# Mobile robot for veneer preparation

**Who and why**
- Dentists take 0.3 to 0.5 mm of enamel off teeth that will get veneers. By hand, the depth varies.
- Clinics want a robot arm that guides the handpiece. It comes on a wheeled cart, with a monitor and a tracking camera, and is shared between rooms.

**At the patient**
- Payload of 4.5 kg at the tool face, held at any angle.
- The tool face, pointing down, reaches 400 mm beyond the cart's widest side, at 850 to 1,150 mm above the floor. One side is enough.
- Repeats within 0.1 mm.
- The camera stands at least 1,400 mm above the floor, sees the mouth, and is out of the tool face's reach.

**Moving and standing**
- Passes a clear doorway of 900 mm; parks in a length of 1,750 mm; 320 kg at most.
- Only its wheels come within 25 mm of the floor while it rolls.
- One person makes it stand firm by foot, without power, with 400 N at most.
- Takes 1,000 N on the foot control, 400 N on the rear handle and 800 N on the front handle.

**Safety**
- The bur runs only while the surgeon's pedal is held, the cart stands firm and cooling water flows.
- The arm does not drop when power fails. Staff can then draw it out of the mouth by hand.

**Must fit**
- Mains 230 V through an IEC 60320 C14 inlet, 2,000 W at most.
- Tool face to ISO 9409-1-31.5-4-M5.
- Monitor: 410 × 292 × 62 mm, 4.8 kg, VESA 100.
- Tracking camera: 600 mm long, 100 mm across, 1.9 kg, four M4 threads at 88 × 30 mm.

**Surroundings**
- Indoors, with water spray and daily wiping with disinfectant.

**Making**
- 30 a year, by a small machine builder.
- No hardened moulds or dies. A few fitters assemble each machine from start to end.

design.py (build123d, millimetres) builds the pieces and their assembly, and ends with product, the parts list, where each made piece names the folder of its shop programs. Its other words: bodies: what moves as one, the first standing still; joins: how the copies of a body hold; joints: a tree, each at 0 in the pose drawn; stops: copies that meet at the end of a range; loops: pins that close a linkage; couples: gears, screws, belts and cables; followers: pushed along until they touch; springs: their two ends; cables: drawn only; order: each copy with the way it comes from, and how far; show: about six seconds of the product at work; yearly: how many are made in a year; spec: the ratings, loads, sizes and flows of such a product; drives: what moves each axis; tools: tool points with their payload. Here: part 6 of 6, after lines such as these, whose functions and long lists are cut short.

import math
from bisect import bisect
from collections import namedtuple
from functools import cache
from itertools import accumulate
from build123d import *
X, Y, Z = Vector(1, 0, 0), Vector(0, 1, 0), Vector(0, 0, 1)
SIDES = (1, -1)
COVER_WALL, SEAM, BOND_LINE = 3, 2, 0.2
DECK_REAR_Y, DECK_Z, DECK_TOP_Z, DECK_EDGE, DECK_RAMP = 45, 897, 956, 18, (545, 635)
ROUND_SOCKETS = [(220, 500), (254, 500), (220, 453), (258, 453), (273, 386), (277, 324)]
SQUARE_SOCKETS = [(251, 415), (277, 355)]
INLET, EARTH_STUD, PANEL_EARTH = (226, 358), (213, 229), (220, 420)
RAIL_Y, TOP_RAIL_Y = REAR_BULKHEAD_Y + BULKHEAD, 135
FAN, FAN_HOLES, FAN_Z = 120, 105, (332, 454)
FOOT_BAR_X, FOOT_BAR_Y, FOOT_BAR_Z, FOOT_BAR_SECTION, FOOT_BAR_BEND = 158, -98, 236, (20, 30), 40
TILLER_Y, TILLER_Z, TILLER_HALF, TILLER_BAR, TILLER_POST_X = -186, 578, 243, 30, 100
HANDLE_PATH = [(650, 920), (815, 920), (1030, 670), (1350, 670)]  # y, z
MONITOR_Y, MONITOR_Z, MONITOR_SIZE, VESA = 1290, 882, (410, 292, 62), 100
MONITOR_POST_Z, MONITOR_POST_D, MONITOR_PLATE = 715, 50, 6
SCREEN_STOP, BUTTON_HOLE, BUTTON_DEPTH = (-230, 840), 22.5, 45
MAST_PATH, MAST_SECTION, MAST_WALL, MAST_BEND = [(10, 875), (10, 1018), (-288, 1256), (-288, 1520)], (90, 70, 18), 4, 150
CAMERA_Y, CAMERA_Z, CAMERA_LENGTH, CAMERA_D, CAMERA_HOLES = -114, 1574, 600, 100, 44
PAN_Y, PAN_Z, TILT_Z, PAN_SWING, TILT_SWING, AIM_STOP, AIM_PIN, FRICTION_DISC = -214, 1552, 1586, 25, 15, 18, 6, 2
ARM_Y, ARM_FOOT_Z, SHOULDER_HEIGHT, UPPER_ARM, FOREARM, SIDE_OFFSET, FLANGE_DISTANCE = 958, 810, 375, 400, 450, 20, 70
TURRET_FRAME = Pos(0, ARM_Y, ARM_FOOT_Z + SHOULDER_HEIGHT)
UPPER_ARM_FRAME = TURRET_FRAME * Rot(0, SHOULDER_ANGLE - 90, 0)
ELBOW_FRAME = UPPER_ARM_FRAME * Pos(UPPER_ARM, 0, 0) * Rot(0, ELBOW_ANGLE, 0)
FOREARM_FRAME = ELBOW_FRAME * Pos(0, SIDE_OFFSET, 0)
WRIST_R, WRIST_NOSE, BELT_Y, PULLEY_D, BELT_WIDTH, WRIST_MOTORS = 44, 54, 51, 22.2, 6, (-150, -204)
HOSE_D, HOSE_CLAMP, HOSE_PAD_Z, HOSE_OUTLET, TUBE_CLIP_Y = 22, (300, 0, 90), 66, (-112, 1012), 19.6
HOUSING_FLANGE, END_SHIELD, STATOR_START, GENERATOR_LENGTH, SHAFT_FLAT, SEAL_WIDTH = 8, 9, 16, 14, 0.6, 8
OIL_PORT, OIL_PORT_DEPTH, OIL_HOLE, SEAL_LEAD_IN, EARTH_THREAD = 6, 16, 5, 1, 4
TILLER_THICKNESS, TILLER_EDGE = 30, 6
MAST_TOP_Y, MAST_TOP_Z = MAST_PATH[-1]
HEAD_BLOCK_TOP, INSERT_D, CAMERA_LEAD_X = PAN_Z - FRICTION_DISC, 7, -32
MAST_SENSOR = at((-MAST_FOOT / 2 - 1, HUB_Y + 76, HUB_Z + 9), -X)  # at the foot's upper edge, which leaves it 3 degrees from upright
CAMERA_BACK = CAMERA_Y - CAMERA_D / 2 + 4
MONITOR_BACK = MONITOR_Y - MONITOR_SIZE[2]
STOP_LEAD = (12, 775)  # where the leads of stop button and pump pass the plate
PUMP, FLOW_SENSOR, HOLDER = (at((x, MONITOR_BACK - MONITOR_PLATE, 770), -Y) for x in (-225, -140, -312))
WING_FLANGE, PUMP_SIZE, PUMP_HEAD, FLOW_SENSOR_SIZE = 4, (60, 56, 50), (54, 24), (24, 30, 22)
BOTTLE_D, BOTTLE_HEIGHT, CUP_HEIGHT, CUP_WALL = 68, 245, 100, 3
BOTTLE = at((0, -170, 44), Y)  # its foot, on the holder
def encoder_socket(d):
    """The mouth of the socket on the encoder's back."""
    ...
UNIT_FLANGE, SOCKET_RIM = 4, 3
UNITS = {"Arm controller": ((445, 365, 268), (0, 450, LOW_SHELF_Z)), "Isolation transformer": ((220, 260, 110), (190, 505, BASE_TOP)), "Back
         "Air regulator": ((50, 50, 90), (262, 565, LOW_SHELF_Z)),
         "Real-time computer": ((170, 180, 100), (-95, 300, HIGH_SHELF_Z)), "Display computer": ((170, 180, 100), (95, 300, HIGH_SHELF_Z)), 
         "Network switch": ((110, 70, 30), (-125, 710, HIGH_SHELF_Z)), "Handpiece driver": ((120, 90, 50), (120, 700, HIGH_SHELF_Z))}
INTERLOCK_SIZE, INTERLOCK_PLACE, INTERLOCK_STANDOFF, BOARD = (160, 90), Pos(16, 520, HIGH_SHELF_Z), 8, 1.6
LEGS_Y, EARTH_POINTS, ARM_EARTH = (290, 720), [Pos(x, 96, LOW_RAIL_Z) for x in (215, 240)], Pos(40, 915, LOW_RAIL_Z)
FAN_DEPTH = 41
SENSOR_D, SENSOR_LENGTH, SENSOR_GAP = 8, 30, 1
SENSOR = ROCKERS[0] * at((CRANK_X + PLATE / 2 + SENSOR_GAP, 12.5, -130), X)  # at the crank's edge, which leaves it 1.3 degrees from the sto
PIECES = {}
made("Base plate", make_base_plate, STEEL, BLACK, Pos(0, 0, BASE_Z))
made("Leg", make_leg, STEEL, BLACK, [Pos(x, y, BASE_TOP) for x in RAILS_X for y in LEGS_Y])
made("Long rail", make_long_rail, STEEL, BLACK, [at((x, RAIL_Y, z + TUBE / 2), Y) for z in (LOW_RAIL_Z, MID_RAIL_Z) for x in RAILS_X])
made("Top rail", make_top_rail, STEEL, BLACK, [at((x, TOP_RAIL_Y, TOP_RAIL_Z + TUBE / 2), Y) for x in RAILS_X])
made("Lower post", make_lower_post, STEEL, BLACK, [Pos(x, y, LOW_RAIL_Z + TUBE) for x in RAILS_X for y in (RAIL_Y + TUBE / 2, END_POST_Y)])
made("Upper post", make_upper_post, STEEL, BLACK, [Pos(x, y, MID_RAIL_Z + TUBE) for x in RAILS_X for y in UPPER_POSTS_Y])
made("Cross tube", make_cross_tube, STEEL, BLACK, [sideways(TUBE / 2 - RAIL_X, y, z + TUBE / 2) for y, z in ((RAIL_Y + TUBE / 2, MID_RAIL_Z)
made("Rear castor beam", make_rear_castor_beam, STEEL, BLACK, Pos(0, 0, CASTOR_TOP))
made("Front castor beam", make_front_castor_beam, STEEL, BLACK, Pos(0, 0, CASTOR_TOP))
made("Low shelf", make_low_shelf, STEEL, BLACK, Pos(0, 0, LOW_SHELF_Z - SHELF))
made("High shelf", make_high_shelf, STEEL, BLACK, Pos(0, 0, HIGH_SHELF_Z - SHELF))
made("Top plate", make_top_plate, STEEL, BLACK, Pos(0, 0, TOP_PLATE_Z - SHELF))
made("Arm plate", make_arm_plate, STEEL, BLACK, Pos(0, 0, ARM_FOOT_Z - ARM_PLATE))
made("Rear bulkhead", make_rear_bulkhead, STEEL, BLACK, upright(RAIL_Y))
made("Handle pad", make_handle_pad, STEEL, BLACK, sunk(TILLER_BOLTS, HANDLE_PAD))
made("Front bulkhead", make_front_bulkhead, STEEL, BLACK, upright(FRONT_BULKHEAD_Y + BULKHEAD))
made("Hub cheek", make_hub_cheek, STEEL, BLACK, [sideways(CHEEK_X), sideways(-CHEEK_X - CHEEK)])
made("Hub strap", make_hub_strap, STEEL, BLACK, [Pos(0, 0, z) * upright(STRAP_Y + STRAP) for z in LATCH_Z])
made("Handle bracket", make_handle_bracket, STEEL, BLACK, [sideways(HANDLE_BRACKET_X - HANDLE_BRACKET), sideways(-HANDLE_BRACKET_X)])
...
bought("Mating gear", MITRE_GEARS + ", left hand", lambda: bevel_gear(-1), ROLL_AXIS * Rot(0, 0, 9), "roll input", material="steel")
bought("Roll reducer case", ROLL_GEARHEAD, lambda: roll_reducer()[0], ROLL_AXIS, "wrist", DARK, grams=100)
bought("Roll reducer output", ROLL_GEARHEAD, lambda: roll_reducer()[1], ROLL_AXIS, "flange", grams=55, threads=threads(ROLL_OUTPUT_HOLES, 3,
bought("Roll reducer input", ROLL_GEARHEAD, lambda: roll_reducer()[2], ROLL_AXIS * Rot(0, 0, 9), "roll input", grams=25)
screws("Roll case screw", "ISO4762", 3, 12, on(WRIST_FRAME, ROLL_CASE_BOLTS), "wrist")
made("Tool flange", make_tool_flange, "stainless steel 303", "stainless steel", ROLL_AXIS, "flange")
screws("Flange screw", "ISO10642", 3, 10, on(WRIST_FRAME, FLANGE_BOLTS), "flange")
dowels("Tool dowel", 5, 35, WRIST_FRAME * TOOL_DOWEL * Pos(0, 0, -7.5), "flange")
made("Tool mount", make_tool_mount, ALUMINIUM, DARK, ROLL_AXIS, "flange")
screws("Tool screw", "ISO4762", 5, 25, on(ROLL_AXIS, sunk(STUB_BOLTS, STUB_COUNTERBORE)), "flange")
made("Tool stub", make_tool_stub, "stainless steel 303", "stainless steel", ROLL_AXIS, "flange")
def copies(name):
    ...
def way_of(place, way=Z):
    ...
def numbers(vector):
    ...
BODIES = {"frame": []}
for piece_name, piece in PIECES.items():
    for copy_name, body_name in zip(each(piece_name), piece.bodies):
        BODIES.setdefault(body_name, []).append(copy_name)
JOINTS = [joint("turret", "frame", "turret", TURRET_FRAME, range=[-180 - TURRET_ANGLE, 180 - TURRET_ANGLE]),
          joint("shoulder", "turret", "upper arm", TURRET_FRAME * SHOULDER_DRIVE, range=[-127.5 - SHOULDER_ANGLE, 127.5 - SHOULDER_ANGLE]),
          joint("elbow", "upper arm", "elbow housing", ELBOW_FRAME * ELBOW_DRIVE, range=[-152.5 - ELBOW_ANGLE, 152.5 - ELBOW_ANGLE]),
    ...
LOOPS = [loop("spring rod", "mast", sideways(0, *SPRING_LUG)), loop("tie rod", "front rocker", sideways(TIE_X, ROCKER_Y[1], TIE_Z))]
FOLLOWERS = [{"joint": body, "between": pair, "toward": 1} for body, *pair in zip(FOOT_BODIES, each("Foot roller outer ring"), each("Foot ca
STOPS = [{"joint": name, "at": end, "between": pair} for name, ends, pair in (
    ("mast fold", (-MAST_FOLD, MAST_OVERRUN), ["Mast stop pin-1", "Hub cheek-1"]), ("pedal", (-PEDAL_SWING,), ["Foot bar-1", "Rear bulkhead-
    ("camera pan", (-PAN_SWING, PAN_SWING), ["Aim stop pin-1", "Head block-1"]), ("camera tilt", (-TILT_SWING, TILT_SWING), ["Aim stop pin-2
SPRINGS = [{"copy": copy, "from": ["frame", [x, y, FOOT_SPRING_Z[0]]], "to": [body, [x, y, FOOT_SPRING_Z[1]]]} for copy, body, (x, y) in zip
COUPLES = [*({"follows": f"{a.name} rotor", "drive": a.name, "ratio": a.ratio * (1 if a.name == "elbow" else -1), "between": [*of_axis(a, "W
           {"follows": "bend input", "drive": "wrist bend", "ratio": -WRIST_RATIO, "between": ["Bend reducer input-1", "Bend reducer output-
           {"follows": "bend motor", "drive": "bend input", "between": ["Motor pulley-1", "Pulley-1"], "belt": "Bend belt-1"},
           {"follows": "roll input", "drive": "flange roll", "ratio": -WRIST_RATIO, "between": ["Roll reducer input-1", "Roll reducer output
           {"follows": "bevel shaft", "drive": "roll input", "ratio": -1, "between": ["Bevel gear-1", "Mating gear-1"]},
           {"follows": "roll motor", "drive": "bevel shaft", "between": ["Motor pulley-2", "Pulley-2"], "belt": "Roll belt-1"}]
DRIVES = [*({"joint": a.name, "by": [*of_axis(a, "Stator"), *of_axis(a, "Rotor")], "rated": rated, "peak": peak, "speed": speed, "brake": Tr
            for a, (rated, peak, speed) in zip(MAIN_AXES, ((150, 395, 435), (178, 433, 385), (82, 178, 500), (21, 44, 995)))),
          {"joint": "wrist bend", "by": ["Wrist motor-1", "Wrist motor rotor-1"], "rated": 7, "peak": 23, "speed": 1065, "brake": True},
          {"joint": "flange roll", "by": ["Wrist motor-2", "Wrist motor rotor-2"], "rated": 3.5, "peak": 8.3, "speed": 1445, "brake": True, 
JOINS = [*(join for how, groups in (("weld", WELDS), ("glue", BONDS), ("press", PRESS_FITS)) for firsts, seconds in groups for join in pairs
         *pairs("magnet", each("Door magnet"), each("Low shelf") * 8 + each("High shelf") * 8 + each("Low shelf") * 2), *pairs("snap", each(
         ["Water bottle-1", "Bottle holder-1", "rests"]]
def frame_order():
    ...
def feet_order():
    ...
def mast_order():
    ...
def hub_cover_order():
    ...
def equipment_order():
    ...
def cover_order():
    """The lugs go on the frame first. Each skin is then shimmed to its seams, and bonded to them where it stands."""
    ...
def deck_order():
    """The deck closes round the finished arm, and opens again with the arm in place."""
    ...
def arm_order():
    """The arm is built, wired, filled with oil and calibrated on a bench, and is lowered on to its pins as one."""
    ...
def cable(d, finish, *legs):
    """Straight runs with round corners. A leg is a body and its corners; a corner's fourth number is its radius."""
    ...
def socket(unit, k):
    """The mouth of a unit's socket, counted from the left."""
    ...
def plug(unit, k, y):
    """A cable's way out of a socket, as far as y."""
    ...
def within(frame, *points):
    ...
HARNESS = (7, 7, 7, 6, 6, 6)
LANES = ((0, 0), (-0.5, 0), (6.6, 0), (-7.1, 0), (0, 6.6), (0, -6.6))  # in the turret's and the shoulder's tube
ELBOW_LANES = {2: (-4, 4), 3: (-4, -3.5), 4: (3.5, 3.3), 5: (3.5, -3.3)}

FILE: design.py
def arm_cable(k):
    """From the controller's socket k to axis k + 1. Each keeps its own lane through the hollow shafts, and ends in a keyed plug."""
    (a, b), mouth, d = LANES[k], socket("Arm controller", k), HARNESS[k]
    plugged = lambda back=0: (MAIN_AXES[k].case_place * Pos(encoder_socket(MAIN_AXES[k].drive) - Z * back)).position
    tight = lambda frame, *points: [(*point, 3.1 * d) for point in within(frame, *points)]
    cart = ["frame", mouth, (mouth.X, 700, mouth.Z), (8 * k - 20, 790, 450), (8 * k - 20, 900, 450)]
    if k == 0:
        return cable(d, "orange rubber", [*cart, plugged(200), plugged()])
    legs = [[*cart, *within(TURRET_FRAME, (b, a, -560), (b, a, -400))]]
    if k == 1:
        return cable(d, "orange rubber", *legs, ["turret", *within(TURRET_FRAME, (b, a, -180), (-22, -46, -70)), plugged(44), plugged()])
    x, z = ELBOW_LANES[k]
    legs += [["turret", *within(TURRET_FRAME, (b, a, -180), (b, a - 34, -90), (b, a - 34, -a), (b, 20, -a))]]
    legs += [["upper arm", *within(UPPER_ARM_FRAME, (-a, 190, b), (-a, 232 + a, b), (UPPER_ARM + a, 232 + a, b), (UPPER_ARM + a, 190, b))]]
    if k == 2:
        return cable(d, "orange rubber", *legs, ["elbow housing", *tight(ELBOW_FRAME, (x, 60, z), (x, -30, z), (-52, -30, z), (-52, 2, z)), plugged(12), plugged()])
    if k == 3:
        return cable(d, "orange rubber", *legs, ["elbow housing", *within(ELBOW_FRAME, (x, 60, z)), plugged(26), plugged()])
    s, motor = math.copysign(1, z), WRIST_MOTORS[k - 4] + FOREARM
    legs += [["elbow housing", *within(ELBOW_FRAME, (x, 60, z), (x, SIDE_OFFSET, z), (40, SIDE_OFFSET, z))]]
    loop_over = [(186, 0, z), (186, s * 40, z), (190, s * 40, s * 42), (196, s * -20, s * 42), (motor - 20, s * -20, s * 42), (motor, s * -20, s * 26)]  # slack to draw the wrist out as far as its plugs
    return cable(d, "orange rubber", *legs, ["forearm", *tight(FOREARM_FRAME, (150, 0, z), *loop_over)])


def motor_lead(axis):
    """It branches from the axis's harness behind the plug, and runs through the notches to the winding's end."""
    d, mouth = axis.drive, encoder_socket(axis.drive)
    x, winding = 2.5 - d.stator / 2, -d.length - STATOR_START - d.stator_length
    return cable(CORE, "orange rubber", [axis.case_body, *within(axis.case_place, (mouth.X - 2, 0, mouth.Z - 9), (x, 0, mouth.Z + 2), (x, 0, winding))])


BOND, BOND_LANE = 3.6, (-5.6, 5.6)


def bonding_leads():
    """A green and yellow lead of 2.5 mm2 bridges each joint, from the frame to the wrist's fork: 0.03 ohm in all. The wrist and the flange beyond it carry no wiring."""
    turret, shoulder, elbow, forearm, base, housing, fork = ((place * Pos(0, 0, EARTH_THREAD)).position for place in PIECES["Link earth screw"].places)
    (a, b), frame, roll = BOND_LANE, ARM_EARTH.position + Z * 5, -4.4
    leads = [[["frame", frame, (frame.X, frame.Y, 760), base - Z * 35, base]],
             [["frame", base, base + Vector(-10, 0, -130), *within(TURRET_FRAME, (b, a, -445), (b, a, -400))], ["turret", *within(TURRET_FRAME, (b, a, -178), (-30, 14, -178)), turret]],
             [["turret", turret, *within(TURRET_FRAME, (-30, -20, -150), (b, a - 34, -90), (b, a - 34, -a), (b, 20, -a))], ["upper arm", *within(UPPER_ARM_FRAME, (-a, 190, b), (-a, 212, b), (-30, 212, 0)), shoulder]],
             [["upper arm", elbow, *within(UPPER_ARM_FRAME, (UPPER_ARM - 36, 230, b), (UPPER_ARM + a, 230, b), (UPPER_ARM + a, 190, b))],
              ["elbow housing", *within(ELBOW_FRAME, (8.2, 60, 0), (8.2, 38, 0), (-20, 10, 16), (-40, -55, 12)), housing]],
             [["elbow housing", housing, *within(ELBOW_FRAME, (-40, -55, -12), (-4, SIDE_OFFSET + roll, 0), (40, SIDE_OFFSET + roll, 0))], ["forearm", *within(FOREARM_FRAME, (150, roll, 0), (192, roll, 0), (192, -32, 0)), forearm]],
             [["forearm", forearm, *within(FOREARM_FRAME, (180, -24, 26), (204, -8, 34), (215, 35, 34)), fork]]]
    return [cable(BOND, "yellow rubber", *legs) for legs in leads]


def run(d, finish, *points):
    return cable(d, finish, ["frame", *points])


def rise(unit, k, z, shift=0):
    """Out of a socket, and straight up or down to a height."""
    mouth = socket(unit, k) + X * shift
    return [mouth, mouth + Y * 18, Vector(mouth.X, mouth.Y + 18, z)]


# The interlock board's plugs, on its own x and y
INTERLOCK_PLUGS = {"supply": (56, 35), "stop": (-59, 36), "strip": (-39, 36), "controller": (4, 36), "fans": (-61, -36), "hand": (-44, -36), "pedal": (-22, -36), "spray": (20, -36), "mast": (-3, -36), "bur": (56, -35)}
CORE, MAINS, RISER_Y = 4, 7, 688


def on_board(name, z, shift=0):
    """Down from a height to a plug of the interlock board."""
    (x, y), board = INTERLOCK_PLUGS[name], INTERLOCK_PLACE.position
    return [(board.X + x + shift, board.Y + y, z), (board.X + x + shift, board.Y + y, board.Z + INTERLOCK_STANDOFF + BOARD)]


def behind_panel(x, z, depth, y):
    return [(x, COVER_WALL + depth, z), (x, y, z)]


def riser(x, start, end):
    """Through the shelves' windows, in front of the controller."""
    return [(x, RISER_Y, start), (x, RISER_Y, end)]


def controller_inlet(x):
    """Into the controller's lower row of sockets."""
    mouth = socket("Arm controller", 0)
    return [(x, RISER_Y, 300), (x, mouth.Y - SOCKET_RIM, 300)]


def mains_cables():
    """Raw mains keeps to the rear of the cart, and goes under the low shelf in a sheathed cable."""
    (earth, bond), (x, z) = (point.position + Z * 5 for point in EARTH_POINTS), SQUARE_SOCKETS[1]
    (_, long, _), place = UNITS["Isolation transformer"]
    return [*(run(CORE, "black rubber", *behind_panel(INLET[0], INLET[1] + up, 50, 80), *behind_panel(x + s * 4, z + 4, 30, 80)[::-1]) for s, up in zip(SIDES, (20, -4))),
            run(MAINS, "black rubber", *behind_panel(x, z - 4, 30, 160), (225, 160, 210), (190, 290, 210), (190, 335, 152), (190, place[1] - long / 2, 152)),
            run(CORE, "yellow rubber", *behind_panel(INLET[0], INLET[1] - 28, 50, earth.Y), (earth.X, earth.Y, 280), earth),
            run(CORE, "yellow rubber", (EARTH_STUD[0], 14, EARTH_STUD[1]), (EARTH_STUD[0], 40, EARTH_STUD[1]), (bond.X, bond.Y, EARTH_STUD[1]), bond),
            run(CORE, "yellow rubber", *behind_panel(*PANEL_EARTH, 10, 140), (bond.X, 140, 260), (bond.X, bond.Y, 230), bond),
            run(CORE, "yellow rubber", bond, bond + Z * 22, (205, 160, bond.Z + 22), (205, 200, 140), (205, place[1] - long / 2, 140)),
            run(MAINS, "black rubber", *plug("Isolation transformer", 0, 668), (55, 705, 123), *plug("Backup battery", 4, 705)[::-1]),
            run(MAINS, "black rubber", *plug("Backup battery", 3, 760), (-55, 760, 300), (-55, socket("Arm controller", 0).Y - SOCKET_RIM, 300)),
            run(MAINS, "black rubber", *plug("Backup battery", 1, 768), (-42, 768, 123), (-42, 735, 330), (-42, 735, 640), (socket("Power supply", 0).X, 654, 660), *plug("Power supply", 0, 654)[::-1])]

def low_volt_cables():
    def between(first_unit, j, second_unit, k, z, finish="grey rubber", shift=0):
        return run(CORE, finish, *rise(first_unit, j, z, shift), *rise(second_unit, k, z)[::-1])

    def to_monitor(start, x):
        return run(CORE, "black rubber", *start, (40 + x, 900, low), (40 + x, 975, low), (x, 1005, low), (x, MONITOR_BACK + 20, low), (x, MONITOR_BACK + 20, MONITOR_Z - 72))

    def from_panel(k, z):
        return [*behind_panel(*ROUND_SOCKETS[k], 26, 70 + 6 * k), (200, 100, z - 60), (165, 200, z)]
    sensor, mast, low = SENSOR.position + X * SENSOR_LENGTH, MAST_SENSOR.position - X * SENSOR_LENGTH, MONITOR_POST_Z - 2.5
    return [between("Power supply", 1, "Real-time computer", 0, 670, shift=-5), between("Power supply", 1, "Display computer", 0, 676), between("Power supply", 2, "Network switch", 0, 634, shift=-5),
            run(5, "grey rubber", *rise("Power supply", 2, 640, 5), *on_board("supply", 640)), run(5, "red rubber", *on_board("bur", 650)[::-1], *rise("Handpiece driver", 0, 650)[::-1]),
            between("Network switch", 1, "Real-time computer", 2, 682, "blue rubber", -5), between("Network switch", 1, "Display computer", 1, 688, "blue rubber"),
            run(CORE, "blue rubber", *rise("Real-time computer", 1, 664), (-8, RISER_Y, 664), *controller_inlet(-8)),
            to_monitor(rise("Power supply", 1, low, 5), -2.5), to_monitor([*rise("Display computer", 2, low), (60, 700, low)], 2.5),
            run(CORE, "red rubber", *on_board("controller", 625)[::-1], (0, RISER_Y, 625), *controller_inlet(0)),
            run(CORE, "grey rubber", sensor, (135, sensor.Y, sensor.Z), (135, 110, 300), (135, 110, 440), (80, 110, 490), (80, 110, 682), *on_board("pedal", 682, -3)),
            run(CORE, "grey rubber", mast, mast - X * 14, (mast.X - 14, -40, 790), (-46, -20, 765), (-44, 15, 714), (-44, 60, 700), (-44, 120, 700), *on_board("mast", 700)), between("Network switch", 0, "Handpiece driver", 1, 658, "blue rubber"),
            run(CORE, "grey rubber", *from_panel(0, 694), *on_board("pedal", 694, 3)), run(CORE, "blue rubber", *from_panel(1, 700), *rise("Network switch", 1, 700, 5)[::-1]),
            run(CORE, "black rubber", *from_panel(2, 706), *rise("Display computer", 2, 706, -5)[::-1]), run(CORE, "black rubber", *from_panel(3, 712), *rise("Display computer", 2, 712, 5)[::-1]), run(CORE, "red rubber", *from_panel(4, 718), *on_board("hand", 718)),
            *(run(CORE, "grey rubber", (FAN / 2, RAIL_Y + FAN_DEPTH / 2, z), (81 + shift, RAIL_Y + FAN_DEPTH / 2, z), (81 + shift, 80, z), (81 + shift, 80, 670), *on_board("fans", 670, shift)) for shift, z in zip((-2.5, 2.5), FAN_Z)),
            run(CORE, "grey rubber", *on_board("spray", 618)[::-1], *riser(14, 618, 312), (200, RISER_Y, 312), *plug("Air regulator", 0, 650)[::-1])]


def control_cables():
    """Stop buttons, reset, brake release, pump and flow sensor, and the backup supply's on/off loop and signal lead."""
    def from_strip(name, z):
        back = CONTROLS[name].position + X * BUTTON_DEPTH
        return [back, back + X * 16, (back.X + 16, back.Y, z)]
    screen, (x, z), post, recess = SCREEN_BUTTON.position - Y * BUTTON_DEPTH, STOP_LEAD, MONITOR_POST_Z + 2.5, MONITOR_BACK + 20
    pump, sensor = within(PUMP, (20, -PUMP_SIZE[1] / 2, 20), (-20, -PUMP_SIZE[1] / 2, 12)), within(FLOW_SENSOR, (0, -FLOW_SENSOR_SIZE[1] / 2, 12))[0]
    (_, long, _), (backup_x, backup_y, _) = UNITS["Backup battery"]
    (wide, _, _), (computer_x, _, _) = UNITS["Real-time computer"]
    rear, release, choice = backup_y - long / 2, *(from_strip(name, 0)[0] + Z * 6 for name in ("release", "selector"))

    def through_post(shift):
        return [(x + shift, screen.Y - 20, z), (x + shift, recess, z), (shift, recess, post), (shift, 1005, post), (shift - 40, 975, post), (shift - 40, 850, post)]
    return [run(CORE, "red rubber", screen, screen - Y * 20, *through_post(2.5), *on_board("stop", post)),
            run(CORE, "grey rubber", pump[0], pump[0] - Z * 16, (-70, screen.Y - 20, z - 20), *through_post(-2.5), *on_board("spray", post, -6)),
            run(CORE, "grey rubber", sensor, sensor - Z * 34, pump[1] - Z * 21, pump[1]),
            run(CORE, "red rubber", *from_strip("stop", 730), *on_board("strip", 730, -3)), run(CORE, "grey rubber", *from_strip("reset", 735), *on_board("strip", 735, 3)),
            run(CORE, "grey rubber", *rise("Power supply", 1, 694, -10), *from_strip("release", 694)[::-1]), run(CORE, "grey rubber", release, release + X * 16, choice + X * 16, choice),
            run(CORE, "grey rubber", *from_strip("selector", 724), (-16, RISER_Y, 724), *controller_inlet(-16)),
            run(CORE, "grey rubber", *behind_panel(*SQUARE_SOCKETS[0], 30, 140), (210, 172, 205), (178, 290, 205), (170, 320, 165), (backup_x + 140, 320, 165), (backup_x + 140, rear, 165)),
            run(CORE, "blue rubber", (backup_x - 130, rear, 160), (backup_x - 130, 322, 160), (backup_x - 130, 322, 610), (computer_x - wide / 2, 322, 610))]


def supply_lines():
    """Handpiece power, air and the blanking plug's loops meet in the socket under the deck. No water enters the cart."""
    def to_socket(shift, z):
        return [(-60, 780, z), (HOSE_OUTLET[0] + shift, 880, z), (HOSE_OUTLET[0] + shift, HOSE_OUTLET[1], z), (HOSE_OUTLET[0] + shift, HOSE_OUTLET[1], DECK_TOP_Z - 12)]
    (_, long, _), (x, y, z) = UNITS["Air regulator"]
    return [run(CORE, "grey rubber", *rise("Handpiece driver", 2, 725), (20, 720, 725), (20, 720, 860), *to_socket(-5, 860)),
            run(CORE, "red rubber", *on_board("spray", 630, 6)[::-1], *riser(40, 630, 866), *to_socket(0, 866)),
            run(CORE, "clear", *plug("Air regulator", 1, RISER_Y), *riser(46, socket("Air regulator", 1).Z, 872), *to_socket(5, 872)),
            run(CORE, "clear", *behind_panel(*ROUND_SOCKETS[5], 26, 130), (x, 300, z + 60), (x, y - long / 2, z + 60))]


def water_tube():
    """A disposable set: from the bottle through the pump's head and the flow sensor, and in clips along the hose to the handpiece's nozzle. Its end is open, so it holds no pressure."""
    cap = (HOLDER * BOTTLE * Pos(0, 0, BOTTLE_HEIGHT)).position
    inlet, outlet = within(PUMP, *((x, PUMP_HEAD[0] / 2, PUMP_SIZE[2] + PUMP_HEAD[1] / 2) for x in (-15, 15)))
    slot = within(FLOW_SENSOR, *((x, 0, FLOW_SENSOR_SIZE[2] - 4) for x in (-30, 30)))
    tube = cable(CORE, "clear", ["frame", outlet, outlet + Z * 16, slot[0] + Vector(-6, -8, 43), *slot, (-104, 1120, 990), (-112, 1090, 1050)])
    for body, point, way in HOSE[2:-1]:
        along = Vector(way).normalized()
        tube["through"].append([body, numbers(Vector(point) + (Y - along * along.Y).normalized() * (HOSE_D + CORE) / 2), numbers(along)])
    tube["through"] += [["forearm", numbers(point), numbers(way_of(FOREARM_FRAME, X))] for point in within(FOREARM_FRAME * Pos(HOSE_CLAMP), (-12, TUBE_CLIP_Y, 0), (9, TUBE_CLIP_Y, 0))]
    return [run(CORE, "clear", cap, cap + Z * 18, (inlet.X - 20, inlet.Y, cap.Z + 18), inlet + Z * 20, inlet), tube]


def camera_lead():
    back, x = (-62, CAMERA_BACK, CAMERA_Z), CAMERA_LEAD_X
    down = [(x, y, z, MAST_BEND) for y, z in MAST_PATH[-2:0:-1]]
    return cable(5, "black rubber", ["camera", back, (back[0], CAMERA_BACK - 30, CAMERA_Z)], ["mast", (x, PAN_Y - 14, CAMERA_Z), (x, MAST_TOP_Y, CAMERA_Z), *down, (x - 2, MAST_PATH[0][0], MAST_PATH[0][1] + 70), (x - 2, MAST_PATH[0][0], 800)],
                 ["frame", (x, 40, 722), *rise("Network switch", 2, 722)[::-1]])


# Rails: 230 V 10 A, from the inlet through a two-pole breaker, the isolation transformer and the backup supply, to the arm controller (1.5 kVA, capped at 1.3 kW by its settings) and the 24 V supply (400 W).
# 24 V 16 A, from that supply's fused outputs to both computers, monitor, network switch, brake release and interlock board. 48 V 0.7 A, from the switch to the camera and the handpiece driver's logic, on their network leads.
# The on/off switch is the backup supply's remote input. Off, it has the computers shut down by its signal lead, and then opens its output and its battery, with or without mains.
# Axes 1 to 6: each motor (15, 15, 8, 5, 3 and 3 A at the peak, a third of that for good), brake (24 V) and multi-turn encoder (5 V) has its drive in the controller, and one harness from it.
# Three stop buttons lie in series on two channels: beside the screen, on the waist, and in the surgeon's hand. They, the two-channel pedal and the sensors of feet, mast and flow go through the interlock board to the controller.
# Its safety board pulses the channels, finds shorts and cross shorts, cuts the drives, lets the brakes fall, and stays latched until the reset button is pressed with the pedal up.
# It works the interlock board's two force-guided relays, and reads them back. The bur's only power, 24 V 4.2 A on a fuse of 6.3 A, passes their contacts in series and leaves by a plug of its own.
# They close only while no stop is latched, the pedal is held, the feet are locked, the mast is upright and water flows. A dry or blocked tube stops the bur, and the screen says so.
# Pump and air valve (24 V 0.5 A) have another output of the safety board, which a stop also cuts, so the tube is primed and flushed from the screen with the bur dead. The board also feeds the fans.
# The release button takes 24 V through the selector straight to one brake, so a stopped arm is moved by hand, an axis at a time. The controller shorts that motor's winding, so that the axis sinks slowly.
# Protective earth goes from the inlet to a screw of its own in the frame. A second screw bonds the equipotential stud, the connector panel and the transformer. A third starts the arm's bonding leads. The other units and the motors take earth through their cables.
# Each cable is drawn as one line; its cores, plugs, lugs and ties are left out
# The handpiece with its short lead from the coupling, the foot pedal and the hand-held stop are accessories that plug in, and aren't drawn.
# The safety board keeps turret and forearm within 90 degrees of this pose, for which the hose has slack. Only a blanking plug in the deck's socket, which takes the hose's place and closes both pulsed channels, frees their whole range.
# A broken wire or a missing handpiece so leaves the limit in force. A snagged hose leaves the deck's socket at 60 N, which shuts the air and cuts the bur's leads.
HOSE = [("frame", (*HOSE_OUTLET, DECK_TOP_Z + 2), Z), ("frame", (*HOSE_OUTLET, DECK_TOP_Z + 24), Z), ("turret", (-128, 1110, 1160), (0, 0.6, 0.8)), ("upper arm", (-70, 1186, 1290), (0.55, 0.15, 0.82)), ("upper arm", (52, 1150, 1448), (0.66, -0.24, 0.71)),
        ("elbow housing", (222, 1100, 1580), (0.85, -0.32, 0.42)), ("elbow housing", (350, 1040, 1606), (0.9, -0.42, -0.1)), ("forearm", (460, 995, 1548), (0.76, -0.22, -0.61)),
        ("forearm", (FOREARM_FRAME * Pos(HOSE_CLAMP) * Pos(-12, 0, 0)).position, way_of(FOREARM_FRAME, X))]

if __name__ == "__main__":
    assembly = Compound(children=[
        *copies("Base plate"),  # Base plate
        *copies("Leg"),  # Leg
        *copies("Long rail"),  # Long rail
        *copies("Top rail"),  # Top rail
        *copies("Lower post"),  # Lower post
        *copies("Upper post"),  # Upper post
        *copies("Cross tube"),  # Cross tube
        *copies("Rear castor beam"),  # Rear castor beam
        *copies("Front castor beam"),  # Front castor beam
        *copies("Low shelf"),  # Low shelf
        *copies("High shelf"),  # High shelf
        *copies("Top plate"),  # Top plate
        *copies("Arm plate"),  # Arm plate
        *copies("Rear bulkhead"),  # Rear bulkhead
        *copies("Handle pad"),  # Handle pad
        *copies("Front bulkhead"),  # Front bulkhead
        *copies("Hub cheek"),  # Hub cheek
        *copies("Hub strap"),  # Hub strap
        *copies("Handle bracket"),  # Handle bracket
        *copies("Rocker bracket"),  # Rocker bracket
        *copies("Foot beam"),  # Foot beam
        *copies("Rocker hanger"),  # Rocker hanger
        *copies("Braked castor stem"),  # Braked castor stem
        *copies("Braked castor body"),  # Braked castor body
        *copies("Braked castor wheels"),  # Braked castor wheels
        *copies("Castor stem"),  # Castor stem
        *copies("Castor body"),  # Castor body
        *copies("Castor wheels"),  # Castor wheels
        *copies("Foot guide"),  # Foot guide
        *copies("Guide screw"),  # Guide screw
        *copies("Plunger"),  # Plunger
        *copies("Foot pad"),  # Foot pad
        *copies("Pad nut"),  # Pad nut
        *copies("Plunger pin"),  # Plunger pin
        *copies("Foot roller inner ring"),  # Foot roller inner ring
        *copies("Foot roller outer ring"),  # Foot roller outer ring
        *copies("Seat pin"),  # Seat pin
        *copies("Foot spring"),  # Foot spring
        *copies("Spring seat"),  # Spring seat
        *copies("Foot cam"),  # Foot cam
        *copies("Tie rod"),  # Tie rod
        *copies("Crank"),  # Crank
        *copies("Tie screw"),  # Tie screw
        *copies("Rear rocker shaft"),  # Rear rocker shaft
        *copies("Front rocker shaft"),  # Front rocker shaft
        *copies("Rocker bush"),  # Rocker bush
        *copies("Shaft collar"),  # Shaft collar
        *copies("Cross pin"),  # Cross pin
        *copies("Foot sensor"),  # Foot sensor
        *copies("Sensor nut"),  # Sensor nut
        *copies("Pedal arm"),  # Pedal arm
        *copies("Foot bar"),  # Foot bar
        *copies("Foot bar screw"),  # Foot bar screw
        *copies("Foot bar pin"),  # Foot bar pin
        *copies("Pedal stop screw"),  # Pedal stop screw
        *copies("Pedal stop nut"),  # Pedal stop nut
        *copies("Arm controller"),  # Arm controller
        *copies("Isolation transformer"),  # Isolation transformer
        *copies("Backup battery"),  # Backup battery
        *copies("Air regulator"),  # Air regulator
        *copies("Real-time computer"),  # Real-time computer
        *copies("Display computer"),  # Display computer
        *copies("Power supply"),  # Power supply
        *copies("Network switch"),  # Network switch
        *copies("Handpiece driver"),  # Handpiece driver
        *copies("Base unit screw"),  # Base unit screw
        *copies("Shelf unit screw"),  # Shelf unit screw
        *copies("Earth screw"),  # Earth screw
        *copies("Fan"),  # Fan
        *copies("Fan screw"),  # Fan screw
        *copies("Interlock standoff"),  # Interlock standoff
        *copies("Interlock board"),  # Interlock board
        *copies("Interlock screw"),  # Interlock screw
        *copies("Right skirt"),  # Right skirt
        *copies("Left skirt"),  # Left skirt
        *copies("Right rear door"),  # Right rear door
        *copies("Left rear door"),  # Left rear door
        *copies("Right side shell"),  # Right side shell
        *copies("Left side shell"),  # Left side shell
        *copies("Right neck cover"),  # Right neck cover
        *copies("Left neck cover"),  # Left neck cover
        *copies("Front cover"),  # Front cover
        *copies("Deck cover"),  # Deck cover
        *copies("Deck nose"),  # Deck nose
        *copies("Front door"),  # Front door
        *copies("Name strip"),  # Name strip
        *copies("Control strip"),  # Control strip
        *copies("Control bracket"),  # Control bracket
        *copies("Control screw"),  # Control screw
        *copies("Right collar"),  # Right collar
        *copies("Left collar"),  # Left collar
        *copies("Rear cover"),  # Rear cover
        *copies("Hub shroud"),  # Hub shroud
        *copies("Right tower"),  # Right tower
        *copies("Left tower"),  # Left tower
        *copies("Hub cover"),  # Hub cover
        *copies("Skirt lug"),  # Skirt lug
        *copies("Lower door lug"),  # Lower door lug
        *copies("Upper door lug"),  # Upper door lug
        *copies("Corner lug"),  # Corner lug
        *copies("Shell lug"),  # Shell lug
        *copies("Waist lug"),  # Waist lug
        *copies("Nose lug"),  # Nose lug
        *copies("Front baffle"),  # Front baffle
        *copies("Door magnet"),  # Door magnet
        *copies("Skirt screw"),  # Skirt screw
        *copies("Skirt lug screw"),  # Skirt lug screw
        *copies("Shell screw"),  # Shell screw
        *copies("Waist screw"),  # Waist screw
        *copies("Collar screw"),  # Collar screw
        *copies("Rear cover screw"),  # Rear cover screw
        *copies("Cover insert"),  # Cover insert
        *copies("Insert screw"),  # Insert screw
        *copies("Inner screw"),  # Inner screw
        *copies("Hub cover screw"),  # Hub cover screw
        *copies("Low plate"),  # Low plate
        *copies("Low plate screw"),  # Low plate screw
        *copies("Latch"),  # Latch
        *copies("Latch screw"),  # Latch screw
        *copies("Cross bar"),  # Cross bar
        *copies("Guard rail"),  # Guard rail
        *copies("Rail screw"),  # Rail screw
        *copies("Front standoff"),  # Front standoff
        *copies("Front screw"),  # Front screw
        *copies("Deck standoff"),  # Deck standoff
        *copies("Deck screw"),  # Deck screw
        *copies("Nose standoff"),  # Nose standoff
        *copies("Nose screw"),  # Nose screw
        *copies("Deck lid"),  # Deck lid
        *copies("Post base"),  # Post base
        *copies("Lid post"),  # Lid post
        *copies("Lid stud"),  # Lid stud
        *copies("Trim ring"),  # Trim ring
        *copies("Connector panel"),  # Connector panel
        *copies("Panel earth stud"),  # Panel earth stud
        *copies("Panel earth nut"),  # Panel earth nut
        *copies("Panel socket"),  # Panel socket
        *copies("Earth stud"),  # Earth stud
        *copies("Socket nut"),  # Socket nut
        *copies("On switch"),  # On switch
        *copies("Panel breaker"),  # Panel breaker
        *copies("Mains inlet"),  # Mains inlet
        *copies("Emergency stop button"),  # Emergency stop button
        *copies("Push button"),  # Push button
        *copies("Brake selector"),  # Brake selector
        *copies("Button nut"),  # Button nut
        *copies("Hose socket"),  # Hose socket
        *copies("Gland nut"),  # Gland nut
        *copies("Rear handle"),  # Rear handle
        *copies("Handle post"),  # Handle post
        *copies("Handle stud"),  # Handle stud
        *copies("Handle post screw"),  # Handle post screw
        *copies("Front handle"),  # Front handle
        *copies("Handle spacer"),  # Handle spacer
        *copies("Front handle screw"),  # Front handle screw
        *copies("Cable bush"),  # Cable bush
        *copies("Monitor post"),  # Monitor post
        *copies("Monitor plate"),  # Monitor plate
        *copies("Monitor post screw"),  # Monitor post screw
        *copies("Monitor"),  # Monitor
        *copies("Monitor screw"),  # Monitor screw
        *copies("Coolant pump"),  # Coolant pump
        *copies("Flow sensor"),  # Flow sensor
        *copies("Bottle holder"),  # Bottle holder
        *copies("Wing screw"),  # Wing screw
        *copies("Water bottle"),  # Water bottle
        *copies("Mast foot"),  # Mast foot
        *copies("Mast"),  # Mast
        *copies("Mast screw"),  # Mast screw
        *copies("Hub bearing inner ring"),  # Hub bearing inner ring
        *copies("Hub bearing outer ring"),  # Hub bearing outer ring
        *copies("Bearing spacer"),  # Bearing spacer
        *copies("Hub washer"),  # Hub washer
        *copies("Hub bolt"),  # Hub bolt
        *copies("Hub nut"),  # Hub nut
        *copies("Mast stop pin"),  # Mast stop pin
        *copies("Spring lug pin"),  # Spring lug pin
        *copies("Spring anchor pin"),  # Spring anchor pin
        *copies("Spring spacer"),  # Spring spacer
        *copies("Gas spring barrel"),  # Gas spring barrel
        *copies("Gas spring rod"),  # Gas spring rod
        *copies("Mast lock body"),  # Mast lock body
        *copies("Mast lock pin"),  # Mast lock pin
        *copies("Lock bush"),  # Lock bush
        *copies("Mast sensor"),  # Mast sensor
        *copies("Head block"),  # Head block
        *copies("Head cap"),  # Head cap
        *copies("Cap screw"),  # Cap screw
        *copies("Loop grip"),  # Loop grip
        *copies("Upper grip screw"),  # Upper grip screw
        *copies("Grip insert"),  # Grip insert
        *copies("Lower grip screw"),  # Lower grip screw
        *copies("Friction disc"),  # Friction disc
        *copies("Tilt lining"),  # Tilt lining
        *copies("Pan block"),  # Pan block
        *copies("Pan screw"),  # Pan screw
        *copies("Pan spring washer"),  # Pan spring washer
        *copies("Aim stop pin"),  # Aim stop pin
        *copies("Camera clamp"),  # Camera clamp
        *copies("Tilt knob"),  # Tilt knob
        *copies("Tracking camera"),  # Tracking camera
        *copies("Camera screw"),  # Camera screw
        *copies("Arm base"),  # Arm base
        *copies("Arm base screw"),  # Arm base screw
        *copies("Arm base dowel"),  # Arm base dowel
        *copies("Diamond pin"),  # Diamond pin
        *copies("Turret"),  # Turret
        *copies("Turret gasket"),  # Turret gasket
        *copies("Turret cover"),  # Turret cover
        *copies("Turret cover screw"),  # Turret cover screw
        *copies("Upper arm"),  # Upper arm
        *copies("Upper arm gasket"),  # Upper arm gasket
        *copies("Upper arm cover"),  # Upper arm cover
        *copies("Arm cover screw"),  # Arm cover screw
        *copies("Elbow housing"),  # Elbow housing
        *copies("Elbow gasket"),  # Elbow gasket
        *copies("Elbow cover"),  # Elbow cover
        *copies("Elbow cover screw"),  # Elbow cover screw
        *copies("Gasket washer"),  # Gasket washer
        *copies("Forearm"),  # Forearm
        *copies("Hose bracket"),  # Hose bracket
        *copies("Hose bracket screw"),  # Hose bracket screw
        *copies("Hose coupling"),  # Hose coupling
        *copies("Turret reducer case"),  # Turret reducer case
        *copies("Turret reducer output"),  # Turret reducer output
        *copies("Turret wave generator"),  # Turret wave generator
        *copies("Shoulder reducer case"),  # Shoulder reducer case
        *copies("Shoulder reducer output"),  # Shoulder reducer output
        *copies("Shoulder wave generator"),  # Shoulder wave generator
        *copies("Case screw 32"),  # Case screw 32
        *copies("Output screw 32"),  # Output screw 32
        *copies("Output dowel 32"),  # Output dowel 32
        *copies("Motor housing 32"),  # Motor housing 32
        *copies("End shield 32"),  # End shield 32
        *copies("Rotor shaft 32"),  # Rotor shaft 32
        *copies("Cable tube 32"),  # Cable tube 32
        *copies("Stator 32"),  # Stator 32
        *copies("Rotor 32"),  # Rotor 32
        *copies("Rotor bearing 32 inner ring"),  # Rotor bearing 32 inner ring
        *copies("Rotor bearing 32 outer ring"),  # Rotor bearing 32 outer ring
        *copies("Preload washer 32"),  # Preload washer 32
        *copies("Brake body 32"),  # Brake body 32
        *copies("Brake disc 32"),  # Brake disc 32
        *copies("Brake screw 32"),  # Brake screw 32
        *copies("Encoder ring 32"),  # Encoder ring 32
        *copies("Encoder head 32"),  # Encoder head 32
        *copies("Shaft seal 32"),  # Shaft seal 32
        *copies("Hub seal 32"),  # Hub seal 32
        *copies("Flange O-ring 32"),  # Flange O-ring 32
        *copies("Pilot O-ring 32"),  # Pilot O-ring 32
        *copies("Output O-ring 32"),  # Output O-ring 32
        *copies("Joint seal 32"),  # Joint seal 32
        *copies("Elbow reducer case"),  # Elbow reducer case
        *copies("Elbow reducer output"),  # Elbow reducer output
        *copies("Elbow wave generator"),  # Elbow wave generator
        *copies("Case screw 25"),  # Case screw 25
        *copies("Output screw 25"),  # Output screw 25
        *copies("Output dowel 25"),  # Output dowel 25
        *copies("Motor housing 25"),  # Motor housing 25
        *copies("End shield 25"),  # End shield 25
        *copies("Rotor shaft 25"),  # Rotor shaft 25
        *copies("Cable tube 25"),  # Cable tube 25
        *copies("Stator 25"),  # Stator 25
        *copies("Rotor 25"),  # Rotor 25
        *copies("Rotor bearing 25 inner ring"),  # Rotor bearing 25 inner ring
        *copies("Rotor bearing 25 outer ring"),  # Rotor bearing 25 outer ring
        *copies("Preload washer 25"),  # Preload washer 25
        *copies("Brake body 25"),  # Brake body 25
        *copies("Brake disc 25"),  # Brake disc 25
        *copies("Brake screw 25"),  # Brake screw 25
        *copies("Encoder ring 25"),  # Encoder ring 25
        *copies("Encoder head 25"),  # Encoder head 25
        *copies("Shaft seal 25"),  # Shaft seal 25
        *copies("Hub seal 25"),  # Hub seal 25
        *copies("Flange O-ring 25"),  # Flange O-ring 25
        *copies("Pilot O-ring 25"),  # Pilot O-ring 25
        *copies("Output O-ring 25"),  # Output O-ring 25
        *copies("Joint seal 25"),  # Joint seal 25
        *copies("Forearm roll reducer case"),  # Forearm roll reducer case
        *copies("Forearm roll reducer output"),  # Forearm roll reducer output
        *copies("Forearm roll wave generator"),  # Forearm roll wave generator
        *copies("Case screw 17"),  # Case screw 17
        *copies("Output screw 17"),  # Output screw 17
        *copies("Output dowel 17"),  # Output dowel 17
        *copies("Motor housing 17"),  # Motor housing 17
        *copies("End shield 17"),  # End shield 17
        *copies("Rotor shaft 17"),  # Rotor shaft 17
        *copies("Cable tube 17"),  # Cable tube 17
        *copies("Stator 17"),  # Stator 17
        *copies("Rotor 17"),  # Rotor 17
        *copies("Rotor bearing 17 inner ring"),  # Rotor bearing 17 inner ring
        *copies("Rotor bearing 17 outer ring"),  # Rotor bearing 17 outer ring
        *copies("Preload washer 17"),  # Preload washer 17
        *copies("Brake body 17"),  # Brake body 17
        *copies("Brake disc 17"),  # Brake disc 17
        *copies("Brake screw 17"),  # Brake screw 17
        *copies("Encoder ring 17"),  # Encoder ring 17
        *copies("Encoder head 17"),  # Encoder head 17
        *copies("Shaft seal 17"),  # Shaft seal 17
        *copies("Hub seal 17"),  # Hub seal 17
        *copies("Flange O-ring 17"),  # Flange O-ring 17
        *copies("Pilot O-ring 17"),  # Pilot O-ring 17
        *copies("Output O-ring 17"),  # Output O-ring 17
        *copies("Joint seal 17"),  # Joint seal 17
        *copies("Encoder standoff"),  # Encoder standoff
        *copies("Encoder screw"),  # Encoder screw
        *copies("Oil plug"),  # Oil plug
        *copies("Link earth screw"),  # Link earth screw
        *copies("Wrist fork"),  # Wrist fork
        *copies("Fork screw"),  # Fork screw
        *copies("Fork dowel"),  # Fork dowel
        *copies("Fork diamond pin"),  # Fork diamond pin
        *copies("Wrist cover"),  # Wrist cover
        *copies("Wrist cover screw"),  # Wrist cover screw
        *copies("Bend motor plate"),  # Bend motor plate
        *copies("Roll motor plate"),  # Roll motor plate
        *copies("Motor plate screw"),  # Motor plate screw
        *copies("Wrist motor"),  # Wrist motor
        *copies("Wrist motor rotor"),  # Wrist motor rotor
        *copies("Wrist motor screw"),  # Wrist motor screw
        *copies("Motor pulley"),  # Motor pulley
        *copies("Pulley"),  # Pulley
        *copies("Bend belt"),  # Bend belt
        *copies("Roll belt"),  # Roll belt
        *copies("Bend reducer case"),  # Bend reducer case
        *copies("Bend reducer output"),  # Bend reducer output
        *copies("Bend reducer input"),  # Bend reducer input
        *copies("Input shield"),  # Input shield
        *copies("Input bearing inner ring"),  # Input bearing inner ring
        *copies("Input bearing outer ring"),  # Input bearing outer ring
        *copies("Bend case screw"),  # Bend case screw
        *copies("Bend output screw"),  # Bend output screw
        *copies("Wrist housing"),  # Wrist housing
        *copies("Wrist seal"),  # Wrist seal
        *copies("Bevel carrier"),  # Bevel carrier
        *copies("Carrier screw"),  # Carrier screw
        *copies("Trunnion bearing inner ring"),  # Trunnion bearing inner ring
        *copies("Trunnion bearing outer ring"),  # Trunnion bearing outer ring
        *copies("Bevel bearing inner ring"),  # Bevel bearing inner ring
        *copies("Bevel bearing outer ring"),  # Bevel bearing outer ring
        *copies("Bevel shaft"),  # Bevel shaft
        *copies("Gear spacer"),  # Gear spacer
        *copies("Bevel gear"),  # Bevel gear
        *copies("Mating gear"),  # Mating gear
        *copies("Roll reducer case"),  # Roll reducer case
        *copies("Roll reducer output"),  # Roll reducer output
        *copies("Roll reducer input"),  # Roll reducer input
        *copies("Roll case screw"),  # Roll case screw
        *copies("Tool flange"),  # Tool flange
        *copies("Flange screw"),  # Flange screw
        *copies("Tool dowel"),  # Tool dowel
        *copies("Tool mount"),  # Tool mount
        *copies("Tool screw"),  # Tool screw
        *copies("Tool stub"),  # Tool stub
    ])

product = {
    "name": "Mobile robot",
    "yearly": 30,
    "pieces": {name: piece.words for name, piece in PIECES.items()},
    "bodies": BODIES,
    "joins": JOINS,
    "joints": JOINTS,
    "loops": LOOPS,
    "followers": FOLLOWERS,
    "stops": STOPS,
    "springs": SPRINGS,
    "couples": COUPLES,
    "drives": DRIVES,
    "tools": [{"on": "Tool flange-1", "at": numbers((ROLL_AXIS * Pos(0, 0, FLANGE_DISTANCE)).position), "payload_kg": 4.5}],
    "cables": [*map(arm_cable, range(6)), *map(motor_lead, MAIN_AXES), *bonding_leads(), *mains_cables(), *low_volt_cables(), *control_cables(), *supply_lines(), *water_tube(), camera_lead(),
               {"d": HOSE_D, "finish": "#77787a rubber", "through": [[body, numbers(point), numbers(way)] for body, point, way in HOSE]}],
    "order": [*frame_order(), *feet_order(), *mast_order(), *hub_cover_order(), *equipment_order(), *cover_order(), *arm_order(), *deck_order()],
    "show": [{"move": {"turret": 10, "shoulder": -25, "elbow": 20, "camera pan": -10}, "seconds": 1.3},
             {"move": {"shoulder": 15, "elbow": 5, "forearm roll": 35, "wrist bend": -45, "flange roll": 90}, "seconds": 1.3},
             {"move": {"turret": 5, "forearm roll": -35, "wrist bend": -20, "flange roll": -200}, "seconds": 1.4},
             {"move": {"turret": 0, "shoulder": 0, "elbow": 0, "forearm roll": 0, "wrist bend": 0, "flange roll": 0, "camera pan": 0}, "seconds": 2}],
    "spec": {"grams": 250000, "volts": 230, "watts": 2000, "mates": [["Tool flange-1", "PCD 31.5"], ["Monitor plate-1", "VESA 100"]],
             "loads": [{"on": "Foot bar-1", "newtons": 1000, "at": [0, FOOT_BAR_Y, FOOT_BAR_Z]}, {"on": "Rear handle-1", "newtons": 400, "at": [0, TILLER_Y - TILLER_THICKNESS / 2, TILLER_Z]},
                       {"on": "Front handle-1", "newtons": 800, "at": [0, *HANDLE_PATH[-1]]}]},
}
